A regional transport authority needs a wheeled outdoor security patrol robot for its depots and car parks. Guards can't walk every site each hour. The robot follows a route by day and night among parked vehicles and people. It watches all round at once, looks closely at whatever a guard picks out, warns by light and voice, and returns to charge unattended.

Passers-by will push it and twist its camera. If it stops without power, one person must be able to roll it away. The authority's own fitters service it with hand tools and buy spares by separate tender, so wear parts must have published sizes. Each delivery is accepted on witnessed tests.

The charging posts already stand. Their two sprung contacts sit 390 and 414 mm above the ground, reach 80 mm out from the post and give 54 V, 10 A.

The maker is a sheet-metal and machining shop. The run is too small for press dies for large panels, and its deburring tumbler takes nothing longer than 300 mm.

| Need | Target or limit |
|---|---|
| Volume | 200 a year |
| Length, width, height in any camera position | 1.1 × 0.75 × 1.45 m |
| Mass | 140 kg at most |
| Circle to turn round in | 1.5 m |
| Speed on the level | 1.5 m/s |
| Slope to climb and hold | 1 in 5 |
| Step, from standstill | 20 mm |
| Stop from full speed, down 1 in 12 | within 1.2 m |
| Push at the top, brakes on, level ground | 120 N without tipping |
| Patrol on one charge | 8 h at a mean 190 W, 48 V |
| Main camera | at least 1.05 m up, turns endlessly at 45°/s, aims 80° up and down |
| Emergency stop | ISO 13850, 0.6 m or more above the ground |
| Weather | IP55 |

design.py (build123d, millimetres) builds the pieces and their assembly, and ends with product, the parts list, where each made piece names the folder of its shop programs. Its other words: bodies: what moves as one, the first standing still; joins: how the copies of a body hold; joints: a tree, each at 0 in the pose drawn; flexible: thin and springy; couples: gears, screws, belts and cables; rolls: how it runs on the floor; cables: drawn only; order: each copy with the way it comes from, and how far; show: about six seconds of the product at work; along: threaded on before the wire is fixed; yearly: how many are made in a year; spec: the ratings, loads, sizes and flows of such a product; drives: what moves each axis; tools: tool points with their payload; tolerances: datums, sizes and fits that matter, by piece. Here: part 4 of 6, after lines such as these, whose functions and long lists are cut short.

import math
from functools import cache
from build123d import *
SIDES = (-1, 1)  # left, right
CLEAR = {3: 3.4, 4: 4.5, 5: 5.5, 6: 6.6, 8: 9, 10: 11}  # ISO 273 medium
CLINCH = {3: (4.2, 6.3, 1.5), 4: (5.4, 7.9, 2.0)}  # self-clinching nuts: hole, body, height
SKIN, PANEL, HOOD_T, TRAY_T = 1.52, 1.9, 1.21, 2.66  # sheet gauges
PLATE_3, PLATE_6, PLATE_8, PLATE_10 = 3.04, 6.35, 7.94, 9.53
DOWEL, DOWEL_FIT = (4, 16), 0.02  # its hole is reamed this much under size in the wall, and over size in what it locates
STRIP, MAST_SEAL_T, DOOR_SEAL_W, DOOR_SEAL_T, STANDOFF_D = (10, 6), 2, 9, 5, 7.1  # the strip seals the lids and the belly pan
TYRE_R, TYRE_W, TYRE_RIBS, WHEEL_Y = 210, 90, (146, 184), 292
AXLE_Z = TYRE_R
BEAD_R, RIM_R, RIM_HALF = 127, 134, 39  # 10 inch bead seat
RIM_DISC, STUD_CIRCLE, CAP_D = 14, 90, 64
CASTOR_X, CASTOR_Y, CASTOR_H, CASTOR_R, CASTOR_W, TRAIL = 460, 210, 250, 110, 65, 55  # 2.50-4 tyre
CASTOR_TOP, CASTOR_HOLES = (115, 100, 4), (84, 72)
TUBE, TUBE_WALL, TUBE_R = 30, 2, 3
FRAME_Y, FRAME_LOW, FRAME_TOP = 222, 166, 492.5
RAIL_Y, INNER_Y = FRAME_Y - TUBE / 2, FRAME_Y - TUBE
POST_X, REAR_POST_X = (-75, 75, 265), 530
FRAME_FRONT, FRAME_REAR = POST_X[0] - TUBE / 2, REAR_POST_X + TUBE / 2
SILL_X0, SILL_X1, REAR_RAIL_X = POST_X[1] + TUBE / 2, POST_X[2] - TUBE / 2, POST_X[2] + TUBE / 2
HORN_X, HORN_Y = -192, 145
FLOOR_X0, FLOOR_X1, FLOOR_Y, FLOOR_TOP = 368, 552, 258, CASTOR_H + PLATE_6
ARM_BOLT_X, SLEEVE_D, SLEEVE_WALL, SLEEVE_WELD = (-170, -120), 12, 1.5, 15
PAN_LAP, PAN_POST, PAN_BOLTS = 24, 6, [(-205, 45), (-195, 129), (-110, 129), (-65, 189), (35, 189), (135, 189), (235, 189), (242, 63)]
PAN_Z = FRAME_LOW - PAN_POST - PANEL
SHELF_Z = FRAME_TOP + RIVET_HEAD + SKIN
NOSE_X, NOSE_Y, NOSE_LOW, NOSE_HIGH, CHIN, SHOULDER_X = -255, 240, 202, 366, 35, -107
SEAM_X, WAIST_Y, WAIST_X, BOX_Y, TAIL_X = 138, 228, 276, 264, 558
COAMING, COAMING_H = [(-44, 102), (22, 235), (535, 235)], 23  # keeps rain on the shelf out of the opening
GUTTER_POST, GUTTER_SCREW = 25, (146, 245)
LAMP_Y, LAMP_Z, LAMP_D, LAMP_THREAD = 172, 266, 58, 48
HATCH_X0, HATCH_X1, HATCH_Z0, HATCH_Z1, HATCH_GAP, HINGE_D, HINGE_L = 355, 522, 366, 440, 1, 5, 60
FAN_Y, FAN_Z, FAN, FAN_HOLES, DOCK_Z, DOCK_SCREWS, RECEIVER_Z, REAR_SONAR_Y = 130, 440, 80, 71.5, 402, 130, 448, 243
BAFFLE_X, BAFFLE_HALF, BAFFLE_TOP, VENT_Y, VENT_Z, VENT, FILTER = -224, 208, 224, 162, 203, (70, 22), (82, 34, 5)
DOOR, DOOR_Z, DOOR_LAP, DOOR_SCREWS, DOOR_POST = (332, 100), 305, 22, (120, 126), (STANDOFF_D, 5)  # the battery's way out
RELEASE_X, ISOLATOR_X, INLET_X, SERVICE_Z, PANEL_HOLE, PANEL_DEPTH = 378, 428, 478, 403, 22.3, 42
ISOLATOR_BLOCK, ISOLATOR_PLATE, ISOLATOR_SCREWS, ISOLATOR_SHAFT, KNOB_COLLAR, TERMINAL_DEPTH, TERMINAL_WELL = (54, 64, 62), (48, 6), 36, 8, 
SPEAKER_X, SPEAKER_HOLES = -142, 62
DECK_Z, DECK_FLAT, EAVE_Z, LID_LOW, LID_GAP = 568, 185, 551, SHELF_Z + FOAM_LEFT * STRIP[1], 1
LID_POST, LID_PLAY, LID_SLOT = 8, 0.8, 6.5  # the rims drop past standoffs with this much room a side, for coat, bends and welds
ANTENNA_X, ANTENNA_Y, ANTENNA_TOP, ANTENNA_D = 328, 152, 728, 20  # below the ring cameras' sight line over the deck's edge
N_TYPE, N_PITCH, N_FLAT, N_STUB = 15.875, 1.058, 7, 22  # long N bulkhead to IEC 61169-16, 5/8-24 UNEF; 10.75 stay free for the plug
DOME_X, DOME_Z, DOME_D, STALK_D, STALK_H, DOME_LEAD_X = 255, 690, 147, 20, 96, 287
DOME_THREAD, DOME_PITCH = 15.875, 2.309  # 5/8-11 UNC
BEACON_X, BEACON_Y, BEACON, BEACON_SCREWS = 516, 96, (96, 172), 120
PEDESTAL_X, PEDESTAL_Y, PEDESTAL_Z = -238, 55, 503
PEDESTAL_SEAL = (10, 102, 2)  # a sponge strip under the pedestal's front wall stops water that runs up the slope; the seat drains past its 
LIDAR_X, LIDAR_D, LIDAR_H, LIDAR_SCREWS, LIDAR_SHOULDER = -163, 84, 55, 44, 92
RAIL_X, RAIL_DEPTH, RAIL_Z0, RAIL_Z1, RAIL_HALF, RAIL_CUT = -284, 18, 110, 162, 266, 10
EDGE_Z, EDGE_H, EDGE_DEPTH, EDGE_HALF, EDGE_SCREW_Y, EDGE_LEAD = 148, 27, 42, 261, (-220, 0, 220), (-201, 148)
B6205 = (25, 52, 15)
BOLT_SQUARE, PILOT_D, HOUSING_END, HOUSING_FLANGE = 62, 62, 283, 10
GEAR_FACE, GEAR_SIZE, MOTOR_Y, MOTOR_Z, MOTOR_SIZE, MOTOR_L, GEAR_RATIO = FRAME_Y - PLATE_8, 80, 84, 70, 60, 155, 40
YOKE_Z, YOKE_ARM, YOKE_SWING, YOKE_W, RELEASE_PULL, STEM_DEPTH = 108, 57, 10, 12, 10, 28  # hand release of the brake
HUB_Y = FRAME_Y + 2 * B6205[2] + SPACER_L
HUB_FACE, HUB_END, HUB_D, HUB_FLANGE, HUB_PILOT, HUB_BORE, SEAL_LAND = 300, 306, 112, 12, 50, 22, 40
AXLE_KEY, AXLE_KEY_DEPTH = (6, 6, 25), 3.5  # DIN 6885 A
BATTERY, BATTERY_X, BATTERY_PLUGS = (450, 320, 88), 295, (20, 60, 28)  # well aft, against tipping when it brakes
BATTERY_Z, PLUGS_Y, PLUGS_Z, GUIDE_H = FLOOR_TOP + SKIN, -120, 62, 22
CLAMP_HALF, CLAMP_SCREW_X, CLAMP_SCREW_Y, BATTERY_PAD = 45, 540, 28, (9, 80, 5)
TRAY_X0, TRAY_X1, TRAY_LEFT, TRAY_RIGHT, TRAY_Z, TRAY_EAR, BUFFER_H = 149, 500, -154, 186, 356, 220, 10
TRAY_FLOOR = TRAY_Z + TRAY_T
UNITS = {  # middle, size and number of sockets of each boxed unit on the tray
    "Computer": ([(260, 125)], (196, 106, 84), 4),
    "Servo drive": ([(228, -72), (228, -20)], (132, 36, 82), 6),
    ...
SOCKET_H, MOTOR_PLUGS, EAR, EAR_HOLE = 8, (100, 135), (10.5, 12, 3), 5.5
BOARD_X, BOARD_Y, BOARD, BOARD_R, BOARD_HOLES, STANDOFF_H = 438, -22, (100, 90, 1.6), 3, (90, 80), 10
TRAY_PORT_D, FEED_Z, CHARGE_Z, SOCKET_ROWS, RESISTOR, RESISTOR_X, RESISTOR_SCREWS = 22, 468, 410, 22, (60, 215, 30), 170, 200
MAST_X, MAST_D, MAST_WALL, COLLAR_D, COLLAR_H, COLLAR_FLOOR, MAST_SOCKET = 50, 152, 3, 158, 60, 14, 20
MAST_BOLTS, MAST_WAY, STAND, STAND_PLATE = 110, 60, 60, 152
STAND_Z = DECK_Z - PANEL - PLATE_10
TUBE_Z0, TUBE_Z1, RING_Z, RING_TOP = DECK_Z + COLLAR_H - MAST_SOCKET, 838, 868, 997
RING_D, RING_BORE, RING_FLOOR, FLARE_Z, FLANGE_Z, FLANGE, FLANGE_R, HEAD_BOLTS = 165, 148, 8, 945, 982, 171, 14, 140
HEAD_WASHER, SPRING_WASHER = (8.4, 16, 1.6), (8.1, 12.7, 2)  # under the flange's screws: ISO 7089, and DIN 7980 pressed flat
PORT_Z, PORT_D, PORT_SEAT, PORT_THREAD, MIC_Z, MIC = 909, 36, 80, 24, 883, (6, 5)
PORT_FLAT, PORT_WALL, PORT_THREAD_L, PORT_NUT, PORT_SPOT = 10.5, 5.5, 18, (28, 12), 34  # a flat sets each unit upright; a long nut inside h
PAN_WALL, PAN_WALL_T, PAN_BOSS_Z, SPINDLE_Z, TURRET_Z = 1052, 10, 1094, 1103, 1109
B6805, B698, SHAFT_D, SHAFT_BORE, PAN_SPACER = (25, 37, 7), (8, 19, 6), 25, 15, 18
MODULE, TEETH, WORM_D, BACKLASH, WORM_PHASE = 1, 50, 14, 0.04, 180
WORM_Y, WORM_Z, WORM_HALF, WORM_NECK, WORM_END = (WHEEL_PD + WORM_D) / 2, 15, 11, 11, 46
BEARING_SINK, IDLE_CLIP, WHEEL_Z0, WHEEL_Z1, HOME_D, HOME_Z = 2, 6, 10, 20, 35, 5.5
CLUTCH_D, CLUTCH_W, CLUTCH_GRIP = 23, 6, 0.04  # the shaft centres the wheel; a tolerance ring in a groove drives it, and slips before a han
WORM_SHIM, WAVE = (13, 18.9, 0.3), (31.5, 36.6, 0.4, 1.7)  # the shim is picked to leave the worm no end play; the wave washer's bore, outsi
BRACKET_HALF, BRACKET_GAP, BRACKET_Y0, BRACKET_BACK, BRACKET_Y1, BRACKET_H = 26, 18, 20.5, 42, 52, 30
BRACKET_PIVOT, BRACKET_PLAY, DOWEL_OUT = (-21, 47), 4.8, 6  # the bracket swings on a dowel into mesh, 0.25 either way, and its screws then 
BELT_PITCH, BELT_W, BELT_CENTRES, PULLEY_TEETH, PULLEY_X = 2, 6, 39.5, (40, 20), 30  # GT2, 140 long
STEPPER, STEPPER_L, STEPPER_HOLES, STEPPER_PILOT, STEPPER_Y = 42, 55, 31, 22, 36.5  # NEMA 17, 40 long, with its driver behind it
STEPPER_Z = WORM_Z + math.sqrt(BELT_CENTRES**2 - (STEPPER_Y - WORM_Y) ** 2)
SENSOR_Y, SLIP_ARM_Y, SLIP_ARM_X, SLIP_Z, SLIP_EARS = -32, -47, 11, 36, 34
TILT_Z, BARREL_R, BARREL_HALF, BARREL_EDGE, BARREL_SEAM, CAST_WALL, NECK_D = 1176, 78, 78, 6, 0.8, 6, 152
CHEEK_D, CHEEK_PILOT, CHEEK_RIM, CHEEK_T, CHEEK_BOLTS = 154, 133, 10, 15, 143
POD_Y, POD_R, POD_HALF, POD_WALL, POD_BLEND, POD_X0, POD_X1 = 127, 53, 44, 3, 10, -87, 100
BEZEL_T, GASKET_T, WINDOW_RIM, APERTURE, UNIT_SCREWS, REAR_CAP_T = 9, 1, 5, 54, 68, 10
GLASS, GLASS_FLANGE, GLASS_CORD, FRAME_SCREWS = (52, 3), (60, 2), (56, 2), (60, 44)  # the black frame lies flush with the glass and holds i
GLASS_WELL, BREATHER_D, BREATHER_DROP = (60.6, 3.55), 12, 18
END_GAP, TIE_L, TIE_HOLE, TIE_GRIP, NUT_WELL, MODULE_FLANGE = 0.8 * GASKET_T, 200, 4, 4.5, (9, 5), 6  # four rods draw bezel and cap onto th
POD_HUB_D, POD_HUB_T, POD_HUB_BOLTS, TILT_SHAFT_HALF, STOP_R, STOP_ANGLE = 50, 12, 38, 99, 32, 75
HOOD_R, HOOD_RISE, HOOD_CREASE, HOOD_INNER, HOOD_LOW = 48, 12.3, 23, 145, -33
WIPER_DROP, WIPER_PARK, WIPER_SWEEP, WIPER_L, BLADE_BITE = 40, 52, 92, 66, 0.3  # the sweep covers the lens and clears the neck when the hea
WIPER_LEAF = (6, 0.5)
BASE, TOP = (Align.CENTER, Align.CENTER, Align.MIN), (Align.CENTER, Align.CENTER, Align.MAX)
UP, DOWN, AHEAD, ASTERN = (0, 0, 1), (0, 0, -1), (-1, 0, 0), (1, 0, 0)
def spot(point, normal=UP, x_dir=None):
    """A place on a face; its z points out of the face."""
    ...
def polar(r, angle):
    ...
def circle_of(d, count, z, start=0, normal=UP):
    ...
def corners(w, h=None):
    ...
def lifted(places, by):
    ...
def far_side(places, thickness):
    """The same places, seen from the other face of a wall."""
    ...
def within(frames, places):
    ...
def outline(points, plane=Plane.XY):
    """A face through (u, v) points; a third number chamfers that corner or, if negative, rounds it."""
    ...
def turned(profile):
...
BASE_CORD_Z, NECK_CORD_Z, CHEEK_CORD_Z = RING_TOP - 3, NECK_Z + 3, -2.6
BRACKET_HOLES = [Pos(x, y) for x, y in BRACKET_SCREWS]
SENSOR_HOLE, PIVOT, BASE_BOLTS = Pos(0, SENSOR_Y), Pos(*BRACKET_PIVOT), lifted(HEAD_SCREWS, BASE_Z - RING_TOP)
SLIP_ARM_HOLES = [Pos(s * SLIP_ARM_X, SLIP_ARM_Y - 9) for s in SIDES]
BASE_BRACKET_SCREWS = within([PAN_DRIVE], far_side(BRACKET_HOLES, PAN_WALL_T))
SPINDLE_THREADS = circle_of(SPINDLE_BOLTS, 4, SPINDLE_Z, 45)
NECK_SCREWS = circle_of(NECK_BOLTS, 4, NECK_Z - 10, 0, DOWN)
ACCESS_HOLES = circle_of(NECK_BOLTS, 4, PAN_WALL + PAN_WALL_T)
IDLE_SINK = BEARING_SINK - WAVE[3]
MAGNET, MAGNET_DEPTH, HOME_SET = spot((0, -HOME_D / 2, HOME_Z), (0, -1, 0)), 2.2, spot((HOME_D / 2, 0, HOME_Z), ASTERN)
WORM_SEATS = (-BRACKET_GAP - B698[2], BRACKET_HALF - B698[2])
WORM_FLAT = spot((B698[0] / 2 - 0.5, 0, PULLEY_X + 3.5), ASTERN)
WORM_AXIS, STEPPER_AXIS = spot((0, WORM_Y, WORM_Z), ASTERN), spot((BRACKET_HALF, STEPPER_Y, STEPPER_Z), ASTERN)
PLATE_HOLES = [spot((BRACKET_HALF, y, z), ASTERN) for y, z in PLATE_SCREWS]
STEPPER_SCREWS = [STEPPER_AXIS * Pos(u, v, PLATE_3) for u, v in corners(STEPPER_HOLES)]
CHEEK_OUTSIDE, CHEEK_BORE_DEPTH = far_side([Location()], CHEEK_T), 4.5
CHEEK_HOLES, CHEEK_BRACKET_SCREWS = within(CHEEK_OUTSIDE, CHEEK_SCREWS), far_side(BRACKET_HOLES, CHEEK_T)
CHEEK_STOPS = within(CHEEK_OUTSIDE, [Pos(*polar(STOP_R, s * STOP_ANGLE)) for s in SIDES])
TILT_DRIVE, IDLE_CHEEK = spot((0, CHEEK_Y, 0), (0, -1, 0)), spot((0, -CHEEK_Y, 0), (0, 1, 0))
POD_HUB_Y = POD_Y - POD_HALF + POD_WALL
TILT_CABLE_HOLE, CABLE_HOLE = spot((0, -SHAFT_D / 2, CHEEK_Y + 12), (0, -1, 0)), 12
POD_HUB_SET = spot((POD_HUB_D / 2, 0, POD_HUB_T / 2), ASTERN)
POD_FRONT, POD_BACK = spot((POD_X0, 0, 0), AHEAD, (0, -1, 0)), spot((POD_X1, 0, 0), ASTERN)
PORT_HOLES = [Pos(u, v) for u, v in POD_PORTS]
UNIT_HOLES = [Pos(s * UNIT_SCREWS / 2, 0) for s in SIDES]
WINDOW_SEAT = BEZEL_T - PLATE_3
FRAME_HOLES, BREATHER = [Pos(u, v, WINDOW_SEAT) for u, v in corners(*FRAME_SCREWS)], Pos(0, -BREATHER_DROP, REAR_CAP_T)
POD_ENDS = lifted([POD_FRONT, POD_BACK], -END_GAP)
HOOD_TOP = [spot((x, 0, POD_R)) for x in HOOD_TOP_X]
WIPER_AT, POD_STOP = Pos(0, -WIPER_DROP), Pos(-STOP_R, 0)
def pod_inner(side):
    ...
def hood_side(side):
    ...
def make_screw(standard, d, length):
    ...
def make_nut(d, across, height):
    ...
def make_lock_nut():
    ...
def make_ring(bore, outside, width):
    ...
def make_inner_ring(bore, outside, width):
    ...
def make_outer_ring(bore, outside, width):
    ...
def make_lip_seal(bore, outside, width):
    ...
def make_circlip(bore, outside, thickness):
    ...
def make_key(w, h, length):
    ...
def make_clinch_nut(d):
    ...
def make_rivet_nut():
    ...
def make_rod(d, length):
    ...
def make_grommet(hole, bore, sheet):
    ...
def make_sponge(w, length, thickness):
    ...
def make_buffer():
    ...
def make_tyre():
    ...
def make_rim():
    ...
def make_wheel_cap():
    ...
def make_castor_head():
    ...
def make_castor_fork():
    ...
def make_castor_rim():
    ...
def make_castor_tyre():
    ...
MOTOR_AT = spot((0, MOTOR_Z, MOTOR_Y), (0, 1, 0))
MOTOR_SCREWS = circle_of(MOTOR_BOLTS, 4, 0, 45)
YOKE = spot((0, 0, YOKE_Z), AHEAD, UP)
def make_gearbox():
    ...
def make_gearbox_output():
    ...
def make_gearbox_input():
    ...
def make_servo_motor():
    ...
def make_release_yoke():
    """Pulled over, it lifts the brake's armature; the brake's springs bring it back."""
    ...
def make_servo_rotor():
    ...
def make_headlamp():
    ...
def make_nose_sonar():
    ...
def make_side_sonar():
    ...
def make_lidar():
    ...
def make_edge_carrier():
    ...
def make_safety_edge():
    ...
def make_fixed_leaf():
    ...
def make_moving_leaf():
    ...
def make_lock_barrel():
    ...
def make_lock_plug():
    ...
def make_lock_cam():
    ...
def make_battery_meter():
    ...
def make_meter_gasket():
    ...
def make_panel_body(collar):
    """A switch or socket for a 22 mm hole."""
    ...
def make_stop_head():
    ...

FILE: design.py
def make_isolator():
    """Its terminals open above and below."""
    w, h, depth = ISOLATOR_BLOCK
    with BuildPart() as block:
        with BuildSketch(Plane.XY.offset(-SKIN)):
            RectangleRounded(w, h, 3)
        extrude(amount=-depth)
        with Locations(*[(0, s * h / 2, -SKIN - TERMINAL_DEPTH) for s in SIDES]):
            Box(w - 16, 2 * TERMINAL_WELL, 12, mode=Mode.SUBTRACT)
        holes([Pos(0, 0, -SKIN)], ISOLATOR_SHAFT + 0.1, 12)
        holes(lifted(ISOLATOR_HOLES, -SKIN), 4, 12)
    return block.part


def make_isolator_plate():
    side, thickness = ISOLATOR_PLATE
    with BuildPart() as plate:
        with BuildSketch():
            RectangleRounded(side, side, 3)
        extrude(amount=thickness)
        holes([Pos(0, 0, thickness)], ISOLATOR_SHAFT + 0.1, thickness)
        holes([Pos(0, 0, KNOB_COLLAR[1] + 0.1)], KNOB_COLLAR[0] + 0.2, KNOB_COLLAR[1] + 0.1)
        holes(lifted(ISOLATOR_HOLES, thickness), CLEAR[4], thickness)
    return plate.part


def make_isolator_knob():
    """A collar keeps it in the plate, with which it is sold."""
    r, seat, (collar, height) = ISOLATOR_SHAFT / 2, ISOLATOR_PLATE[1], KNOB_COLLAR
    with BuildPart() as knob:
        turned([(0, -12), (r, -12, 0.5), (r, 0.2), (collar / 2, 0.2), (collar / 2, height), (r, height), (r, seat), (14, seat), (14, 11, 1), (0, 11)])
        with BuildSketch(Plane.XY.offset(10)):
            SlotOverall(34, 9)
        extrude(amount=14)
    return knob.part


def release_stem(play, travel):
    return [(0, -STEM_DEPTH), (7 + play, -STEM_DEPTH), (7 + play, 4 + travel - STEM_DEPTH), (4 + play, 4 + travel - STEM_DEPTH), (4 + play, 6)]


def make_release_control():
    with BuildPart() as body:
        add(make_panel_body(6))
        revolve(outline([*release_stem(0.05, RELEASE_PULL), (0, 6)], Plane.XZ), Axis.Z, mode=Mode.SUBTRACT)
        holes([Pos(0, 0, -STEM_DEPTH)], 12, PANEL_DEPTH)
    return body.part


def make_release_handle():
    with BuildPart() as handle:
        turned([*release_stem(0, 0)[:-1], (4, 20), (0, 20)])
        with BuildSketch(Plane.XY.offset(18)):
            SlotOverall(44, 10, rotation=90)
        extrude(amount=8)
        fillet(handle.edges().group_by(Axis.Z)[-1], 2)
    return handle.part


@cache
def make_fan():
    with BuildPart() as fan:
        with BuildSketch():
            RectangleRounded(FAN, FAN, 4)
            Circle(FAN / 2 - 2, mode=Mode.SUBTRACT)
            Circle(17)
        extrude(amount=-25)
        with Locations((0, 0, -13)), PolarLocations(27.5, 7):
            Box(24, 20, 1.2, rotation=(40, 0, 0))
        holes([Pos(u, v) for u, v in corners(FAN_HOLES)], 4, 12)
    return fan.part


def make_speaker():
    with BuildPart() as speaker:
        with BuildSketch():
            RectangleRounded(78, 78, 8)
        extrude(amount=9)
        turned([(0, 8), (35, 8), (22, 22), (22, 34), (0, 34)])
        Cone(34, 8, 12, align=BASE, mode=Mode.SUBTRACT)
        holes([spot((u, v, 0), DOWN) for u, v in corners(SPEAKER_HOLES)], 4, 9)
    return speaker.part


def make_dock_block():
    with BuildPart() as block:
        with BuildSketch():
            RectangleRounded(DOCK_SCREWS + 24, 44, 5)
        extrude(amount=12)
        holes([spot((s * DOCK_SCREWS / 2, 0, 0), DOWN) for s in SIDES], 5, 10)
        for s in SIDES:
            window(Pos(0, s * 12, 12), DOCK_SCREWS, 12, 3, 2)
    return block.part


@cache
def make_dock_contact():
    with BuildPart() as contact:
        with BuildSketch():
            RectangleRounded(DOCK_SCREWS, 12, 3)
        extrude(amount=3)
    return contact.part

def make_battery():
    """Handles, plugs and fuses face the door."""
    rear = BATTERY[0] / 2
    with BuildPart() as battery:
        with BuildSketch():
            RectangleRounded(*BATTERY[:2], 8)
        extrude(amount=BATTERY[2])
        chamfer(battery.edges().group_by(Axis.Z)[-1], 2)
        with BuildSketch(Plane.XY.offset(22)):
            with Locations(*[(rear, s * 102) for s in SIDES]):
                RectangleRounded(64, 100, 12)
                with Locations((12, 0)):
                    Rectangle(24, 84, mode=Mode.SUBTRACT)
        extrude(amount=10)
        with Locations((rear + BATTERY_PLUGS[0] / 2, PLUGS_Y, PLUGS_Z)):
            Box(*BATTERY_PLUGS)
        with Locations(*[spot((rear, s * 16 - PLUGS_Y, PLUGS_Z), ASTERN) for s in SIDES]):
            Cylinder(11, 10, align=BASE)
    return battery.part


def make_brake_resistor():
    w, l, h = RESISTOR
    with BuildPart() as resistor:
        Box(w, l, h, align=BASE)
        with Locations((0, 0, h)), GridLocations(8, 0, 7, 1):
            Box(4, l, 6, mode=Mode.SUBTRACT)
        holes(RESISTOR_HOLES, 4, 10)
    return resistor.part


@cache
def make_unit(name):
    """A boxed unit with cooling grooves, sockets on top and two ears."""
    (w, l, h), sockets = UNITS[name][1], sockets_of(name)
    with BuildPart() as unit:
        Box(w, l, h, align=BASE)
        chamfer(unit.edges().filter_by(Axis.Z), 2)
        with Locations(*[(0, s * l / 2, z) for s in SIDES for z in range(14, int(h) - 8, 10)]):
            Box(w - 12, 4, 4, mode=Mode.SUBTRACT)
        with Locations(*sockets):
            Box(min(sockets[1][0] - sockets[0][0] - 1, 18) if sockets[1:] else 18, 14, SOCKET_H, align=BASE)
        if name == "Servo drive":
            with Locations(*[spot((-w / 2, 0, AXLE_Z + MOTOR_Z + z - TRAY_FLOOR), AHEAD) for z in MOTOR_PLUGS]):
                Box(16, 14, SOCKET_H, align=BASE)
        with Locations(*[(math.copysign((w + EAR[0]) / 2 - 1, u), v) for u, v in ear_holes(w, l)]):
            Box(EAR[0] + 2, *EAR[1:], align=BASE)
        holes([Pos(u, v, EAR[2]) for u, v in ear_holes(w, l)], CLEAR[4], EAR[2])
    return unit.part


@cache
def make_antenna_foot():
    with BuildPart() as foot:
        turned([(0, -N_STUB), (N_TYPE / 2, -N_STUB), (N_TYPE / 2, 0), (15, 0), (15, 4), (11, 4), (11, 8), (14.5, 8, 1), (14.5, 21, 1), (10.5, 21), (10.5, 70, 0.3), (9.05, 70), (9.05, 45), (0, 45)])
        flatten(N_FLAT, N_STUB)
    return foot.part


@cache
def make_antenna_rod():
    top = ANTENNA_TOP - DECK_Z
    with BuildPart() as rod:
        turned([(0, 45), (9, 45), (9, 70), (ANTENNA_D / 2, 70), (ANTENNA_D / 2, top - 24), (11.5, top - 24), (11.5, top, -3), (0, top)])
    return rod.part


def make_dome():
    rim, r = DOME_Z - DECK_Z - STALK_H, DOME_D / 2 - 1
    with BuildPart() as dome:
        with BuildSketch(Plane.XZ):
            with BuildLine():
                Polyline((0, rim + 24), (0, 20), (DOME_THREAD / 2, 20), (DOME_THREAD / 2, 0), (22, 0), (27, 9), (r, rim - 5), (r, rim + 1))
                ThreePointArc((r, rim + 1), (r / 2, rim + 18.7), (0, rim + 24))
            make_face()
        revolve(axis=Axis.Z)
        with Locations((DOME_LEAD_X - DOME_X, 0, 0)):
            Cylinder(4.5, 14, align=BASE)
    return dome.part


def make_inertial_unit():
    with BuildPart() as unit:
        Box(40, 46, 18, align=BASE)
        holes(far_side(INERTIAL_HOLES, 0), 4, 10)
    return unit.part


def beacon_layer(z0, z1, inset0, inset1):
    for z, inset in ((z0, inset0), (z1, inset1)):
        with BuildSketch(Plane.XY.offset(z)) as level:
            RectangleRounded(BEACON[0] - 2 * inset, BEACON[1] - 2 * inset, 16 - inset / 2)
        yield level.sketch.faces()[0]


@cache
def make_beacon_pad():
    with BuildPart() as pad:
        loft(list(beacon_layer(0, 6, 0, 1)))
        holes(lifted(BEACON_HOLES + [Location()], 6), 6, 6)
    return pad.part


@cache
def make_beacon_body():
    with BuildPart() as body:
        loft(list(beacon_layer(6, 19, 2, 4)))
        holes(far_side(BEACON_HOLES, -6), 4, 10)
    return body.part


@cache
def make_beacon_lens():
    with BuildPart() as lens:
        loft(list(beacon_layer(19, 34, 4, 9)))
        fillet(lens.edges().group_by(Axis.Z)[-1], 4)
        with Locations(*[(0, 12 * k, 34) for k in range(-5, 6)]):
            Box(BEACON[0] - 34, 2, 1.4, mode=Mode.SUBTRACT)
    return lens.part


@cache
def make_port_unit(lens):
    """A flush camera or infrared lamp of the ring; its flat is its underside."""
    with BuildPart() as unit:
        turned([(0, -34), (11, -34, 1), (11, -PORT_THREAD_L), (PORT_THREAD / 2, -PORT_THREAD_L), (PORT_THREAD / 2, 0), (PORT_D / 2, 0), (PORT_D / 2, 2.5, 0.8), (0, 2.5)])
        flatten(PORT_FLAT, 34)
        if lens:
            holes([Pos(0, 0, 2.5)], lens, 1.5)
    return unit.part


@cache
def make_head_unit(front):
    """The zoom camera or the infrared lamp behind a bezel."""
    with BuildPart() as unit:
        Box(UNIT_SCREWS + 8, 52, MODULE_FLANGE, align=TOP)
        Box(50, 56, 85 if front == "lens" else 48, align=TOP)
        Cylinder(APERTURE / 2 - 1, 3, align=BASE)
        with Locations((0, 0, 3)), Locations(*([(0, 0)] if front == "lens" else [(0, 0), *[polar(17, 60 * k) for k in range(6)]])):
            Cone(*((12, 21) if front == "lens" else (2.5, 7.5)), 6, align=TOP, mode=Mode.SUBTRACT)
        holes(UNIT_HOLES, CLEAR[3], MODULE_FLANGE)
    return unit.part


@cache
def make_window():
    (d, t), (flange, rim) = GLASS, GLASS_FLANGE
    with BuildPart() as pane:
        turned([(0, -rim), (flange / 2, -rim, 0.2), (flange / 2, 0, 0.2), (d / 2, 0), (d / 2, t, 0.2), (0, t)])
    return pane.part


def make_wiper_motor():
    with BuildPart() as motor:
        turned([(0, -45), (7, -45), (7, 0), (4, 0), (4, WINDOW_SEAT), (1.55, WINDOW_SEAT), (1.55, -9.9), (3.1, -9.9), (3.1, -14.1), (0, -14.1)])
    return motor.part


def make_wiper_shaft():
    with BuildPart() as shaft:
        turned([(0, -14), (3, -14), (3, -10), (1.5, -10), (1.5, BEZEL_T + 7, 0.3), (0, BEZEL_T + 7)])
    return shaft.part


def make_wiper_hub():
    """Its blind bore seats on the end of the shaft."""
    with BuildPart() as hub:
        turned([(1.5, BEZEL_T + 1.5, 0.3), (5, BEZEL_T + 1.5), (5, BEZEL_T + 8.5, 0.5), (0, BEZEL_T + 8.5), (0, BEZEL_T + 7), (1.5, BEZEL_T + 7)])
    return hub.part


def make_wiper_arm():
    """A leaf spring, bent 1.5 further than it sits: it presses the blade's middle with 1.2 N."""
    w, t = WIPER_LEAF
    path = [(-3, BEZEL_T + 8.5), (28, BEZEL_T + 8.5), (37, BEZEL_T + 4), (45, BEZEL_T + 4)]
    with BuildPart() as arm:
        extrude(outline(path + [(y, z + t) for y, z in path[::-1]], Plane.YZ), amount=w / 2, both=True)
    return arm.part


def make_wiper_blade():
    lip, back = BEZEL_T - BLADE_BITE, BEZEL_T + 4
    with BuildPart() as blade:
        extrude(outline([(-0.4, lip), (0.4, lip), (1.5, back), (-1.5, back)], Plane.XZ.offset(-14)), amount=WIPER_L - 14, dir=(0, 1, 0))
    return blade.part


def make_head_interface():
    with BuildPart() as unit:
        with Locations((0, 38)):
            Box(52, 30, 26, align=BASE)
        holes(far_side(BRACKET_HOLES, 0), 4, 12)
        holes(far_side([PIVOT], 0), CLEAR[4], DOWEL_OUT + 2)
    return unit.part


# ---- Where the copies stand; left before right, pan before tilt ----

HERE, UPRIGHT = [Location()], Rot(0, -90, 0)
TOP_RAILS = [Pos(FRAME_FRONT, s * RAIL_Y, TOP_RAIL_Z) for s in SIDES]
SILLS, HORNS = [Pos(SILL_X0, s * RAIL_Y, LOW_Z) for s in SIDES], [Pos(HORN_X, s * HORN_Y, LOW_Z) for s in SIDES]
ARMS = [Pos(0, s * ARM_Y, 0) for s in SIDES]
AXLES = [spot((0, 0, AXLE_Z), (0, s, 0), (-s, 0, 0)) for s in SIDES]
AXLE_BEARINGS = within(AXLES, [Pos(0, 0, FRAME_Y), Pos(0, 0, HUB_Y - B6205[2])])
MOTORS = [axle * MOTOR_AT * Rot(0, 0, 90 * s) for axle, s in zip(AXLES, SIDES)]
CASTORS = [Pos(CASTOR_X, s * CASTOR_Y, 0) for s in SIDES]
CASTOR_AXLES = within(CASTORS, [spot((TRAIL, 0, CASTOR_R), (0, 1, 0))])
EDGE = spot((RAIL_X, 0, EDGE_Z), AHEAD, UP)
HEAD = Pos(MAST_X, 0, TILT_Z)
CHEEKS = within([HEAD], [TILT_DRIVE, IDLE_CHEEK])
WORM_DRIVES = [MAST * PAN_DRIVE, CHEEKS[0]]
WORMS, STEPPERS = within(WORM_DRIVES, [WORM_AXIS * Rot(0, 0, WORM_PHASE)]), within(WORM_DRIVES, [STEPPER_AXIS])
HEAD_BEARINGS = [Pos(MAST_X, 0, z) for z in (PAN_SEAT, PAN_CLIP_Z - B6805[2])] + [cheek * Pos(0, 0, -sink - B6805[2]) for cheek, sink in zip(CHEEKS, (BEARING_SINK, IDLE_SINK))]
SLIP_SCREWS = within(WORM_DRIVES[:1], [Pos(s * SLIP_EARS / 2, 0, SLIP_Z) for s in SIDES])
PODS = [HEAD * Pos(0, s * POD_Y, 0) for s in SIDES]
POD_HUBS = [HEAD * spot((0, s * POD_HUB_Y, 0), (0, s, 0)) for s in SIDES]
POD_STOPS = [pod * pod_inner(s) * POD_STOP for s, pod in zip(SIDES, PODS)]
FRONTS = within(PODS, [POD_FRONT])
WIPER = FRONTS[1] * WIPER_AT * Rot(0, 0, WIPER_PARK)


def bracket_places(screws):
    return [Pos(sum(x for x, _ in screws) / 2, s * LID_BRACKET_Y, SHELF_Z) * Rot(0, 0, 90 - 90 * s) for s in SIDES]


def unit_places(name):
    return [Pos(x, y, TRAY_FLOOR) for x, y in UNITS[name][0]]


PLACES = {
    "Top rail": TOP_RAILS,
    "Post": [Pos(x, s * RAIL_Y, FRAME_LOW) * UPRIGHT for s in SIDES for x in POST_X],
    "Rear post": [Pos(REAR_POST_X, s * RAIL_Y, FLOOR_TOP + TUBE) * UPRIGHT for s in SIDES],
    "Sill": SILLS,
    "Rear rail": [Pos(REAR_RAIL_X, s * RAIL_Y, REAR_RAIL_Z) for s in SIDES],
    "Cross tube": [Pos(x, -INNER_Y, z) * Rot(0, 0, 90) for x, z in [*zip(POST_X, (LOW_Z, FLOOR_TOP - TUBE / 2, LOW_Z)), *[(MAST_X + s * STAND, TOP_RAIL_Z) for s in SIDES]]],
    "Horn": HORNS,
    "Crush sleeve": within(HORNS, lifted(HORN_BOLTS, -TUBE)),
    "Mast post": [Pos(MAST_X + u, v, FRAME_TOP) * UPRIGHT for u, v in corners(2 * STAND)],
    "Drive plate": lifted(AXLES, GEAR_FACE),
    "Castor plate": HERE,
    "Mast plate": [Pos(MAST_X, 0, STAND_Z)],
    "Battery tray": HERE,
    "Undertray": HERE,
    "Pan standoff": PAN_POSTS,
    "Ramp": [RAMP],
    "Rivet nut": within(TOP_RAILS, TOP_RAIL_NUTS),
    "Bearing housing": AXLES,
    "Axle": AXLES,
    "Axle spacer": lifted(AXLES, FRAME_Y + B6205[2]),
    "Wheel hub": AXLES,
    "Axle bearing inner ring": AXLE_BEARINGS,
    "Axle bearing outer ring": AXLE_BEARINGS,
    "Housing circlip": lifted(AXLES, HUB_Y),
    "Axle seal": lifted(AXLES, HOUSING_END - 8),
    "Axle key": within(AXLES, lifted(AXLE_KEYS, -AXLE_KEY_DEPTH)),
    "Hub washer": lifted(AXLES, HUB_END),
    "Hub nut": lifted(AXLES, HUB_END + 3),
    "Housing screw": within(AXLES, HOUSING_BOLTS),
    "Wheel stud with thread lock": within(AXLES, far_side(STUDS, HUB_FLANGE)),
    "Wheel nut": within(AXLES, lifted(STUDS, RIM_DISC)),
    "Gearbox": AXLES,
    "Gearbox output": AXLES,
    "Gearbox input": MOTORS,
    "Drive motor": MOTORS,
    "Drive rotor": MOTORS,
    "Brake release yoke": within(MOTORS, [YOKE]),
    "Motor screw": within(MOTORS, lifted(MOTOR_SCREWS, 8)),
    "Rim": lifted(AXLES, WHEEL_Y),
    "Tyre": lifted(AXLES, WHEEL_Y),
    "Wheel cap": lifted(AXLES, WHEEL_Y + RIM_HALF - 1),
    "Castor head": CASTORS,
    "Castor fork": CASTORS,
    "Castor rim": CASTOR_AXLES,
    "Castor tyre": CASTOR_AXLES,
    "Castor bolt with thread lock": CASTOR_BOLTS,
    "Castor nut": far_side(CASTOR_BOLTS, PLATE_6 + CASTOR_TOP[2]),
    "Bumper rail": HERE,
    "Bumper arm": ARMS,
    "Edge carrier": [EDGE],
    "Safety edge": [EDGE],
    "Edge screw with thread lock": EDGE_SCREWS,
    "Arm bolt with thread lock": [spot((x, s * (HORN_Y - TUBE / 2), LOW_Z), (0, -s, 0)) for s in SIDES for x in ARM_BOLT_X],
    "Arm nut": [spot((x, s * (ARM_Y + PLATE_6 / 2), LOW_Z), (0, s, 0)) for s in SIDES for x in ARM_BOLT_X],
    "Nose": HERE,
    "Cheek": [Pos(NOSE_X, s * (NOSE_Y - SKIN / 2), 0) * Rot(0, 0, -s * CHEEK_TAPER) for s in SIDES],
    "Left flank": HERE,
    "Right flank": HERE,
    "Tail": HERE,
    "Fan cowl": within(FANS, [Rot(0, 0, 90)]),
    "Chin baffle": HERE,
    "Chin filter": VENTS,
    "Service well": HERE,
    "Service panel": lifted([SERVICE_AT], DOOR_GAP),
    "Panel seal": lifted([SERVICE_AT], DOOR_GAP - DOOR_SEAL_T),
    "Coaming": [Pos(0, 0, SHELF_Z + COAMING_H / 2) * Rot(90 - 90 * s, 0, 0) for s in SIDES],
    "Gutter": HERE,
    "Gutter standoff": GUTTER_POSTS,
    "Gutter screw with thread lock": lifted(GUTTER_POSTS, GUTTER_POST + SKIN),
    "Hatch": HERE,
    "Hatch stop": [spot(((HATCH_X0 + HATCH_X1) / 2, SKIN - BOX_Y, HATCH_Z1 + 4), (0, 1, 0))],
    "Seam bracket": bracket_places(LID_BRACKETS[0]),
    "Lid bracket": bracket_places(LID_BRACKETS[1]),
    "Lid standoff": lifted(LID_HOLES, -PANEL - LID_PLAY - LID_POST),
    "Lidar seat": HERE,
    "Pedestal": HERE,
    "Pedestal seal": [on_slope(PEDESTAL_X) * Pos(PEDESTAL_SEAL[0] / 2, 0)],
    "Lidar cap": HERE,
    "Lidar bezel": [BEZEL_AT],
    "Sonar plate": NOSE_SONARS,
    "Fixed leaf": [HINGE],
    "Moving leaf": [HINGE],
    "Lock barrel": [LOCK],
    "Lock plug": [LOCK],
    "Lock cam": [LOCK],
    "Cam screw with thread lock": far_side([LOCK], 14.1),
    "Thin nut": far_side([LOCK], SKIN),
    "Shell clinch nut": far_side(SEAT_HOLES + CAP_SCREWS, SKIN),
    "Cap clinch nut": far_side(within([BEZEL_AT], BEZEL_HOLES), SKIN),
    "Pedestal screw with thread lock": PEDESTAL_HOLES,
    "Cap screw with thread lock": lifted(CAP_SCREWS, SKIN),
    "Bezel screw": lifted(within([BEZEL_AT], BEZEL_HOLES), 3),
    "Lidar": [Pos(LIDAR_X, 0, PEDESTAL_Z)],
    "Lidar screw with thread lock": far_side(LIDAR_HOLES, SKIN),
    "Headlamp": LAMPS,
    "Headlamp lens": lifted(LAMPS, 3),
    "Lamp nut": far_side(LAMPS, SKIN),
    "Nose sonar": NOSE_SONARS,
    "Side sonar": SIDE_SONARS,
    "Rear sonar": REAR_SONARS,
    "Sonar screw": within(NOSE_SONARS, lifted(NOSE_SONAR_HOLES, SKIN)) + within(SIDE_SONARS + REAR_SONARS, SIDE_SONAR_HOLES),
    "Battery meter": [METER_AT],
    "Meter gasket": [METER_AT],
    "Fan": lifted(FANS, -SKIN),
    "Fan screw": FAN_SCREWS,
    "Emergency stop body": [STOP_BUTTON],
    "Emergency stop button": [STOP_BUTTON],
    "Panel nut": far_side([STOP_BUTTON], PANEL) + far_side([RECEIVER, RELEASE, INLET], SKIN),
    "Dock block": [DOCK],
    "Dock contact": [DOCK * Pos(0, s * 12, 10) for s in SIDES],
    "Dock receiver": [RECEIVER],
    "Dock screw with thread lock": far_side(DOCK_HOLES, SKIN),
    "Shell screw with thread lock": SHELL_SCREWS,
    "Body sealant": HERE,
    "Belly pan": HERE,
    "Pan gasket": [Pos(0, 0, PAN_Z + PANEL)],
    "Pan screw with thread lock": PAN_SCREWS,
    "Loudspeaker": [Pos(SPEAKER_X, 0, PAN_Z + PANEL)],
    "Speaker screw with thread lock": SPEAKER_SCREWS,
    "Brake resistor": [Pos(RESISTOR_X, 0, PAN_Z + PANEL)],
    "Resistor screw with thread lock": RESISTOR_BOLTS,
    "Battery": [Pos(BATTERY_X, 0, BATTERY_Z)],
    "Battery pad": BATTERY_PADS,
    "Battery clamp": HERE,
    "Clamp screw with thread lock": lifted(CLAMP_SCREWS, PLATE_3),
    "Battery door": lifted([DOOR_AT], DOOR_GAP),
    "Door seal": lifted([DOOR_AT], DOOR_GAP - DOOR_SEAL_T),
    "Door standoff": lifted(DOOR_POSTS, -SKIN),
    "Door screw with thread lock": lifted(DOOR_POSTS, DOOR_GAP + SKIN),
    "Rubber buffer": TRAY_MOUNTS,
    "Electronics tray": HERE,
    "Tray grommet": TRAY_PORTS,
    "Tray screw with thread lock": lifted(TRAY_MOUNTS, BUFFER_H + TRAY_T),
    "Computer": unit_places("Computer"),
    "Servo drive": unit_places("Servo drive"),
    "Converter": unit_places("Converter"),
    "Network switch": unit_places("Network switch"),
    "Router": unit_places("Router"),
    "Video recorder": unit_places("Video recorder"),
    "Contactor": unit_places("Contactor"),
    "Precharge module": unit_places("Precharge module"),
    "Safety relay": unit_places("Safety relay"),
    "Slope sensor": unit_places("Slope sensor"),
    "Sonar monitor": unit_places("Sonar monitor"),
    "Fuse block": unit_places("Fuse block"),
    "Branch fuse block": unit_places("Branch fuse block"),
    "Charge diode": unit_places("Charge diode"),
    "Tray clinch nut": far_side(UNIT_NUTS, TRAY_T),
    "Unit screw with thread lock": lifted(UNIT_NUTS, EAR[2]),
    "Chassis board": [Pos(BOARD_X, BOARD_Y, TRAY_Z + STANDOFF_H)],
    "Standoff": lifted(BOARD_POSTS, -TRAY_T),
    "Board screw": lifted(BOARD_POSTS, STANDOFF_H - TRAY_T + BOARD[2]),
    "Isolator": [ISOLATOR],
    "Isolator plate": [ISOLATOR],
    "Isolator screw with thread lock": within([ISOLATOR], lifted(ISOLATOR_HOLES, ISOLATOR_PLATE[1])),
    "Isolator knob": [ISOLATOR],
    "Charging socket": [INLET],
    "Brake release control": [RELEASE],
    "Brake release handle": [RELEASE],
    "Front lid": HERE,
    "Rear lid": HERE,
    "Lid seal": HERE,
    "Lid doubler": HERE,
    "Lid screw with thread lock": LID_HOLES,
    "Antenna foot": ANTENNAS,
    "Antenna rod": ANTENNAS,
    "Antenna nut": far_side(ANTENNAS, PANEL + PLATE_6),
    "Dome stalk": [STALK],
    "Stalk screw with thread lock": far_side([STALK], PANEL + PLATE_6),
    "Satellite dome": lifted([STALK], STALK_H),
    "Dome band": [Pos(DOME_X, 0, DOME_Z - 5)],
    "Grommet": [DOME_LEAD, EDGE_GROMMET],
    "Deck box": [DECK_BOX_AT],
    "Box insert": far_side(within([DECK_BOX_AT], DECK_BOX_HOLES), 0),
    "Inertial unit": [DECK_BOX_AT],
    "Box screw": far_side(within([DECK_BOX_AT], DECK_BOX_HOLES + INERTIAL_HOLES), PANEL),
    "Beacon pad": BEACONS,
    "Beacon body": BEACONS,
    "Red lens": BEACONS[:1],
    "Blue lens": BEACONS[1:],
    "Beacon screw with thread lock": far_side(within(BEACONS, BEACON_HOLES), PANEL),
    "Mast collar": [MAST],
    "Mast seal": [Pos(MAST_X, 0, DECK_Z)],
    "Mast tube": [Pos(MAST_X, 0, TUBE_Z0)],
    "Mast top": [MAST],
    "Mast band": [Pos(MAST_X, 0, DECK_Z + COLLAR_H + 1.5)],
    "Mast screw with thread lock": within([MAST], lifted(COLLAR_THREADS, PLATE_10)),
    "Ring shell": [MAST],
    "Ring screw": within([MAST], lifted(RING_SCREWS, RING_FLOOR)),
    "Ring camera": within([MAST], PORTS[1::2]),
    "Ring lens": within([MAST], lifted(PORTS[1::2], 1)),
    "Ring lamp": within([MAST], PORTS[::2]),
    "Port nut": within([MAST], far_side(PORTS, PORT_WALL)),
    "Microphone": within([MAST], lifted([MIC_AT], -MIC[1])),
    "Head washer": within([MAST], BASE_BOLTS),
    "Head spring washer": within([MAST], lifted(BASE_BOLTS, HEAD_WASHER[2])),
    "Head screw": within([MAST], lifted(BASE_BOLTS, HEAD_WASHER[2] + SPRING_WASHER[2])),
    "Pan base": [MAST],
    "Base O-ring": [Pos(MAST_X, 0, BASE_CORD_Z)],
    "Access plug": within([MAST], lifted(ACCESS_HOLES, -1)),
    "Pan spacer": [Pos(MAST_X, 0, PAN_SEAT + B6805[2])],
    "Pan spindle": [MAST],
    "Pan plate": [MAST],
    "Neck O-ring": [Pos(MAST_X, 0, NECK_CORD_Z)],
    "Head bearing inner ring": HEAD_BEARINGS,
    "Head bearing outer ring": HEAD_BEARINGS,
    "Pan circlip": [Pos(MAST_X, 0, PAN_CLIP_Z)],
    "Pan seal": [Pos(MAST_X, 0, PAN_BOSS_Z - 4.5)],
    "Spindle screw": within([MAST], lifted(SPINDLE_THREADS, TURRET_Z - SPINDLE_Z)),
    "Neck screw": within([MAST], NECK_SCREWS),
    "Slip ring arm": WORM_DRIVES[:1],
    "Arm clinch nut": far_side(SLIP_SCREWS, SKIN),
    "Slip ring": lifted(WORM_DRIVES[:1], SLIP_Z),
    "Slip ring rotor": lifted(WORM_DRIVES[:1], SLIP_Z),
    "Rotor sleeve": lifted(WORM_DRIVES[:1], SLIP_Z - 19),
    "Slip ring screw": lifted(SLIP_SCREWS, 2.5),
    "Slip arm screw with thread lock": within(WORM_DRIVES[:1], lifted(SLIP_ARM_HOLES, SKIN)),
    "Worm wheel": WORM_DRIVES,
    "Wheel spacer": lifted(CHEEKS[1:], -IDLE_SINK),
    "Tolerance ring": lifted(WORM_DRIVES, WORM_Z - CLUTCH_W / 2),
    "Home collar": WORM_DRIVES,
    "Collar screw with thread lock": within(WORM_DRIVES, [HOME_SET]),
    "Shaft circlip": lifted(WORM_DRIVES, WHEEL_Z1) + lifted(CHEEKS[1:], IDLE_CLIP),
    "Home magnet": within(WORM_DRIVES, lifted([MAGNET], -MAGNET_DEPTH)),
    "Home sensor": within(WORM_DRIVES, [SENSOR_HOLE]),
    "Sensor screw": within(WORM_DRIVES, lifted([SENSOR_HOLE], 8.5)),
    "Worm bracket": WORM_DRIVES,
    "Bracket dowel": within([*WORM_DRIVES, CHEEKS[1]], lifted([PIVOT], DOWEL_OUT - DOWEL[1])),
    "Worm": WORMS,
    "Worm shim": lifted(WORMS, WORM_SEATS[0] - WORM_SHIM[2]),
    "Worm bearing inner ring": within(WORMS, [Pos(0, 0, z) for z in WORM_SEATS]),

    "Worm bearing outer ring": within(WORMS, [Pos(0, 0, z) for z in WORM_SEATS]),
    "Motor plate": WORM_DRIVES,
    "Plate screw": within(WORM_DRIVES, lifted(PLATE_HOLES, PLATE_3)),
    "Stepper screw with thread lock": within(WORM_DRIVES, STEPPER_SCREWS),
    "Stepper": STEPPERS,
    "Stepper rotor": STEPPERS,
    "Worm pulley": lifted(WORMS, PULLEY_X),
    "Motor pulley": lifted(STEPPERS, PULLEY_X - BRACKET_HALF),
    "Pulley screw with thread lock": within(WORMS, lifted([WORM_FLAT], 5)) + within(STEPPERS, [spot((7, 0, PULLEY_X - BRACKET_HALF + 3.5), ASTERN)]),
    "Belt": within(WORM_DRIVES, [spot((PULLEY_X + 11.5, WORM_Y, WORM_Z), ASTERN, (0, STEPPER_Y - WORM_Y, STEPPER_Z - WORM_Z))]),
    "Pan bracket screw with thread lock": within([MAST], BASE_BRACKET_SCREWS),
    "Head body": [HEAD],
    "Tilt cheek": CHEEKS,
    "Cheek O-ring": lifted(CHEEKS, CHEEK_CORD_Z),
    "Tilt shaft": CHEEKS[:1],
    "Cable bush": within(CHEEKS[:1], [TILT_CABLE_HOLE]),
    "Tilt seal": lifted(CHEEKS, -CHEEK_T),
    "Wave washer": lifted(CHEEKS[1:], -BEARING_SINK - B6805[2]),
    "Cheek screw": within(CHEEKS, lifted(CHEEK_HOLES, -CHEEK_BORE_DEPTH)),
    "Tilt bracket screw with thread lock": within(CHEEKS, lifted(CHEEK_BRACKET_SCREWS, -CHEEK_BORE_DEPTH)),
    "Stop screw with thread lock": within(CHEEKS, CHEEK_STOPS) + POD_STOPS,
    "Stop nut": far_side(POD_STOPS, POD_WALL),
    "Head interface": CHEEKS[1:],
    "Lamp housing": PODS[:1],
    "Camera housing": PODS[1:],
    "End gasket": within(PODS, POD_ENDS),
    "Housing hub": POD_HUBS,
    "Hub screw with thread lock": [pod * pod_inner(s) * hole for s, pod in zip(SIDES, PODS) for hole in circle_of(POD_HUB_BOLTS, 4, 0, 45)],
    "Hub set screw with thread lock": within(POD_HUBS, lifted([POD_HUB_SET], -1.5)),
    "Lamp bezel": FRONTS[:1],
    "Camera bezel": FRONTS[1:],
    "Infrared lamp": FRONTS[:1],
    "Zoom camera": FRONTS[1:],
    "Module screw with thread lock": within(FRONTS, far_side(UNIT_HOLES, MODULE_FLANGE)),
    "Tie rod with thread lock": within(FRONTS, lifted(PORT_HOLES, TIE_GRIP)),
    "Window O-ring": lifted(FRONTS, WINDOW_SEAT - (GLASS_WELL[1] + GLASS_FLANGE[1]) / 2),
    "Lamp window": lifted(FRONTS[:1], WINDOW_SEAT),
    "Camera window": lifted(FRONTS[1:], WINDOW_SEAT),
    "Lamp frame": FRONTS[:1],
    "Camera frame": FRONTS[1:],
    "Frame screw with thread lock": within(FRONTS, lifted(FRAME_HOLES, PLATE_3)),
    "Wiper motor": [WIPER],
    "Wiper shaft": [WIPER],
    "Wiper hub": [WIPER],
    "Wiper arm": [WIPER],
    "Wiper blade": [WIPER],
    "Rear cap": within(PODS, [POD_BACK]),
    "Breather": within(PODS, [POD_BACK * BREATHER]),
    "Tie nut": within(PODS, within([POD_BACK], lifted(PORT_HOLES, REAR_CAP_T - NUT_WELL[1]))),
    "Left hood": PODS[:1],
    "Right hood": PODS[1:],
    "Hood spacer": within(PODS, HOOD_TOP),
    "Hood screw with thread lock": [pod * hole for s, pod in zip(SIDES, PODS) for hole in lifted(hood_side(s), HOOD_T)],
    "Roof screw with thread lock": within(PODS, lifted(HOOD_TOP, HOOD_RISE + HOOD_R - POD_R)),
}


def copies(name, piece):
    return [place * piece for place in PLACES[name]]


if __name__ == "__main__":
    assembly = Compound(children=[
        *copies("Top rail", make_top_rail()),  # Top rail
        *copies("Post", make_post()),  # Post
        *copies("Rear post", make_rear_post()),  # Rear post
        *copies("Sill", make_sill()),  # Sill
        *copies("Rear rail", make_rear_rail()),  # Rear rail
        *copies("Cross tube", make_cross_tube()),  # Cross tube
        *copies("Horn", make_horn()),  # Horn
        *copies("Crush sleeve", make_crush_sleeve()),  # Crush sleeve
        *copies("Mast post", make_mast_post()),  # Mast post
        *copies("Drive plate", make_drive_plate()),  # Drive plate
        *copies("Castor plate", make_castor_plate()),  # Castor plate
        *copies("Mast plate", make_mast_plate()),  # Mast plate
        *copies("Battery tray", make_battery_tray()),  # Battery tray
        *copies("Undertray", make_undertray()),  # Undertray
        *copies("Pan standoff", make_ring(4, STANDOFF_D, PAN_POST)),  # Pan standoff
        *copies("Ramp", make_ramp()),  # Ramp
        *copies("Rivet nut", make_rivet_nut()),  # Rivet nut
        *copies("Bearing housing", make_bearing_housing()),  # Bearing housing
        *copies("Axle", make_axle()),  # Axle
        *copies("Axle spacer", make_axle_spacer()),  # Axle spacer
        *copies("Wheel hub", make_wheel_hub()),  # Wheel hub
        *copies("Axle bearing inner ring", make_inner_ring(*B6205)),  # Axle bearing inner ring
        *copies("Axle bearing outer ring", make_outer_ring(*B6205)),  # Axle bearing outer ring
        *copies("Housing circlip", make_circlip(46, 55, 2)),  # Housing circlip
        *copies("Axle seal", make_lip_seal(SEAL_LAND, B6205[1], 7)),  # Axle seal
        *copies("Axle key", make_key(*AXLE_KEY)),  # Axle key
        *copies("Hub washer", make_ring(17, 30, 3)),  # Hub washer
        *copies("Hub nut", make_lock_nut()),  # Hub nut
        *copies("Housing screw", make_screw("ISO4762", 8, 30)),  # Housing screw
        *copies("Wheel stud with thread lock", make_screw("ISO4762", 10, 40)),  # Wheel stud with thread lock
        *copies("Wheel nut", make_nut(10, 16, 8.4)),  # Wheel nut
        *copies("Gearbox", make_gearbox()),  # Gearbox
        *copies("Gearbox output", make_gearbox_output()),  # Gearbox output
        *copies("Gearbox input", make_gearbox_input()),  # Gearbox input
        *copies("Drive motor", make_servo_motor()),  # Drive motor
        *copies("Drive rotor", make_servo_rotor()),  # Drive rotor
        *copies("Brake release yoke", make_release_yoke()),  # Brake release yoke
        *copies("Motor screw", make_screw("ISO4762", 5, 16)),  # Motor screw
        *copies("Rim", make_rim()),  # Rim
        *copies("Tyre", make_tyre()),  # Tyre
        *copies("Wheel cap", make_wheel_cap()),  # Wheel cap
        *copies("Castor head", make_castor_head()),  # Castor head
        *copies("Castor fork", make_castor_fork()),  # Castor fork
        *copies("Castor rim", make_castor_rim()),  # Castor rim
        *copies("Castor tyre", make_castor_tyre()),  # Castor tyre
        *copies("Castor bolt with thread lock", make_screw("ISO4762", 10, 20)),  # Castor bolt with thread lock
        *copies("Castor nut", make_nut(10, 16, 8.4)),  # Castor nut
        *copies("Bumper rail", make_bumper_rail()),  # Bumper rail
        *copies("Bumper arm", make_bumper_arm()),  # Bumper arm
        *copies("Edge carrier", make_edge_carrier()),  # Edge carrier
        *copies("Safety edge", make_safety_edge()),  # Safety edge
        *copies("Edge screw with thread lock", make_screw("ISO7380", 5, 10)),  # Edge screw with thread lock
        *copies("Arm bolt with thread lock", make_screw("ISO4762", 8, 45)),  # Arm bolt with thread lock
        *copies("Arm nut", make_nut(8, 13, 6.8)),  # Arm nut
        *copies("Nose", make_nose()),  # Nose
        *copies("Cheek", make_cheek()),  # Cheek
        *copies("Left flank", make_left_flank()),  # Left flank
        *copies("Right flank", make_right_flank()),  # Right flank
        *copies("Tail", make_tail()),  # Tail
        *copies("Fan cowl", make_fan_cowl()),  # Fan cowl
        *copies("Chin baffle", make_chin_baffle()),  # Chin baffle
        *copies("Chin filter", make_sponge(*FILTER)),  # Chin filter
        *copies("Service well", make_service_well()),  # Service well
        *copies("Service panel", make_service_panel()),  # Service panel
        *copies("Panel seal", make_panel_seal()),  # Panel seal
        *copies("Coaming", make_coaming()),  # Coaming
        *copies("Gutter", make_gutter()),  # Gutter
        *copies("Gutter standoff", make_ring(4, STANDOFF_D, GUTTER_POST)),  # Gutter standoff
        *copies("Gutter screw with thread lock", make_screw("ISO7380", 4, 8)),  # Gutter screw with thread lock
        *copies("Hatch", make_hatch()),  # Hatch
        *copies("Hatch stop", make_hatch_stop()),  # Hatch stop
        *copies("Seam bracket", make_seam_bracket()),  # Seam bracket
        *copies("Lid bracket", make_lid_bracket()),  # Lid bracket
        *copies("Lid standoff", make_ring(4, STANDOFF_D, LID_POST)),  # Lid standoff
        *copies("Lidar seat", make_lidar_seat()),  # Lidar seat
        *copies("Pedestal", make_pedestal()),  # Pedestal
        *copies("Pedestal seal", make_sponge(*PEDESTAL_SEAL)),  # Pedestal seal
        *copies("Lidar cap", make_lidar_cap()),  # Lidar cap
        *copies("Lidar bezel", make_lidar_bezel()),  # Lidar bezel
        *copies("Sonar plate", make_sonar_plate()),  # Sonar plate
        *copies("Fixed leaf", make_fixed_leaf()),  # Fixed leaf
        *copies("Moving leaf", make_moving_leaf()),  # Moving leaf
        *copies("Lock barrel", make_lock_barrel()),  # Lock barrel
        *copies("Lock plug", make_lock_plug()),  # Lock plug
        *copies("Lock cam", make_lock_cam()),  # Lock cam
        *copies("Cam screw with thread lock", make_screw("ISO7380", 4, 6)),  # Cam screw with thread lock
        *copies("Thin nut", make_nut(16, 19, 3)),  # Thin nut
        *copies("Shell clinch nut", make_clinch_nut(4)),  # Shell clinch nut
        *copies("Cap clinch nut", make_clinch_nut(3)),  # Cap clinch nut
        *copies("Pedestal screw with thread lock", make_screw("ISO7380", 4, 8)),  # Pedestal screw with thread lock
        *copies("Cap screw with thread lock", make_screw("ISO7380", 4, 8)),  # Cap screw with thread lock
        *copies("Bezel screw", make_screw("ISO7380", 3, 8)),  # Bezel screw
        *copies("Lidar", make_lidar()),  # Lidar
        *copies("Lidar screw with thread lock", make_screw("ISO7380", 4, 8)),  # Lidar screw with thread lock
        *copies("Headlamp", make_headlamp()),  # Headlamp
        *copies("Headlamp lens", make_rod(52, 2)),  # Headlamp lens
        *copies("Lamp nut", make_nut(LAMP_THREAD, 55, 5)),  # Lamp nut
        *copies("Nose sonar", make_nose_sonar()),  # Nose sonar
        *copies("Side sonar", make_side_sonar()),  # Side sonar
        *copies("Rear sonar", make_side_sonar()),  # Rear sonar
        *copies("Sonar screw", make_screw("ISO7380", 3, 8)),  # Sonar screw
        *copies("Battery meter", make_battery_meter()),  # Battery meter
        *copies("Meter gasket", make_meter_gasket()),  # Meter gasket
        *copies("Fan", make_fan()),  # Fan
        *copies("Fan screw", make_screw("ISO7380", 4, 10)),  # Fan screw
        *copies("Emergency stop body", make_panel_body(11)),  # Emergency stop body
        *copies("Emergency stop button", make_stop_head()),  # Emergency stop button
        *copies("Panel nut", make_nut(22, 27, 5)),  # Panel nut
        *copies("Dock block", make_dock_block()),  # Dock block
        *copies("Dock contact", make_dock_contact()),  # Dock contact
        *copies("Dock receiver", make_panel_body(9)),  # Dock receiver
        *copies("Dock screw with thread lock", make_screw("ISO7380", 5, 10)),  # Dock screw with thread lock
        *copies("Shell screw with thread lock", make_screw("ISO7380", 5, 16)),  # Shell screw with thread lock
        *copies("Body sealant", make_body_sealant()),  # Body sealant
        *copies("Belly pan", make_belly_pan()),  # Belly pan
        *copies("Pan gasket", make_pan_gasket()),  # Pan gasket
        *copies("Pan screw with thread lock", make_screw("ISO7380", 4, 6)),  # Pan screw with thread lock
        *copies("Loudspeaker", make_speaker()),  # Loudspeaker
        *copies("Speaker screw with thread lock", make_screw("ISO7380", 4, 10)),  # Speaker screw with thread lock
        *copies("Brake resistor", make_brake_resistor()),  # Brake resistor
        *copies("Resistor screw with thread lock", make_screw("ISO7380", 4, 10)),  # Resistor screw with thread lock
        *copies("Battery", make_battery()),  # Battery
        *copies("Battery pad", make_sponge(*BATTERY_PAD)),  # Battery pad
        *copies("Battery clamp", make_battery_clamp()),  # Battery clamp
        *copies("Clamp screw with thread lock", make_screw("ISO4762", 6, 10)),  # Clamp screw with thread lock
        *copies("Battery door", make_battery_door()),  # Battery door
        *copies("Door seal", make_door_seal()),  # Door seal
        *copies("Door standoff", make_ring(4, *DOOR_POST)),  # Door standoff
        *copies("Door screw with thread lock", make_screw("ISO7380", 4, 6)),  # Door screw with thread lock
        *copies("Rubber buffer", make_buffer()),  # Rubber buffer
        *copies("Electronics tray", make_electronics_tray()),  # Electronics tray
        *copies("Tray grommet", make_grommet(TRAY_PORT_D, TRAY_PORT_D - 4, TRAY_T)),  # Tray grommet
        *copies("Tray screw with thread lock", make_screw("ISO7380", 5, 8)),  # Tray screw with thread lock
        *copies("Computer", make_unit("Computer")),  # Computer
        *copies("Servo drive", make_unit("Servo drive")),  # Servo drive
        *copies("Converter", make_unit("Converter")),  # Converter
        *copies("Network switch", make_unit("Network switch")),  # Network switch
        *copies("Router", make_unit("Router")),  # Router
        *copies("Video recorder", make_unit("Video recorder")),  # Video recorder
        *copies("Contactor", make_unit("Contactor")),  # Contactor
        *copies("Precharge module", make_unit("Precharge module")),  # Precharge module
        *copies("Safety relay", make_unit("Safety relay")),  # Safety relay
        *copies("Slope sensor", make_unit("Slope sensor")),  # Slope sensor
        *copies("Sonar monitor", make_unit("Sonar monitor")),  # Sonar monitor
        *copies("Fuse block", make_unit("Fuse block")),  # Fuse block
        *copies("Branch fuse block", make_unit("Branch fuse block")),  # Branch fuse block
        *copies("Charge diode", make_unit("Charge diode")),  # Charge diode
        *copies("Tray clinch nut", make_clinch_nut(4)),  # Tray clinch nut
        *copies("Unit screw with thread lock", make_screw("ISO7380", 4, 8)),  # Unit screw with thread lock
        *copies("Chassis board", make_chassis_board()),  # Chassis board
        *copies("Standoff", make_ring(3, CLINCH[3][0], STANDOFF_H)),  # Standoff
        *copies("Board screw", make_screw("ISO7380", 3, 8)),  # Board screw
        *copies("Isolator", make_isolator()),  # Isolator
        *copies("Isolator plate", make_isolator_plate()),  # Isolator plate
        *copies("Isolator screw with thread lock", make_screw("ISO7380", 4, 16)),  # Isolator screw with thread lock
        *copies("Isolator knob", make_isolator_knob()),  # Isolator knob
        *copies("Charging socket", make_panel_body(9)),  # Charging socket
        *copies("Brake release control", make_release_control()),  # Brake release control
        *copies("Brake release handle", make_release_handle()),  # Brake release handle
        *copies("Front lid", make_front_lid()),  # Front lid
        *copies("Rear lid", make_rear_lid()),  # Rear lid
        *copies("Lid seal", make_lid_seal()),  # Lid seal
        *copies("Lid doubler", make_lid_doubler()),  # Lid doubler
        *copies("Lid screw with thread lock", make_screw("ISO7380", 4, 10)),  # Lid screw with thread lock
        *copies("Antenna foot", make_antenna_foot()),  # Antenna foot
        *copies("Antenna rod", make_antenna_rod()),  # Antenna rod
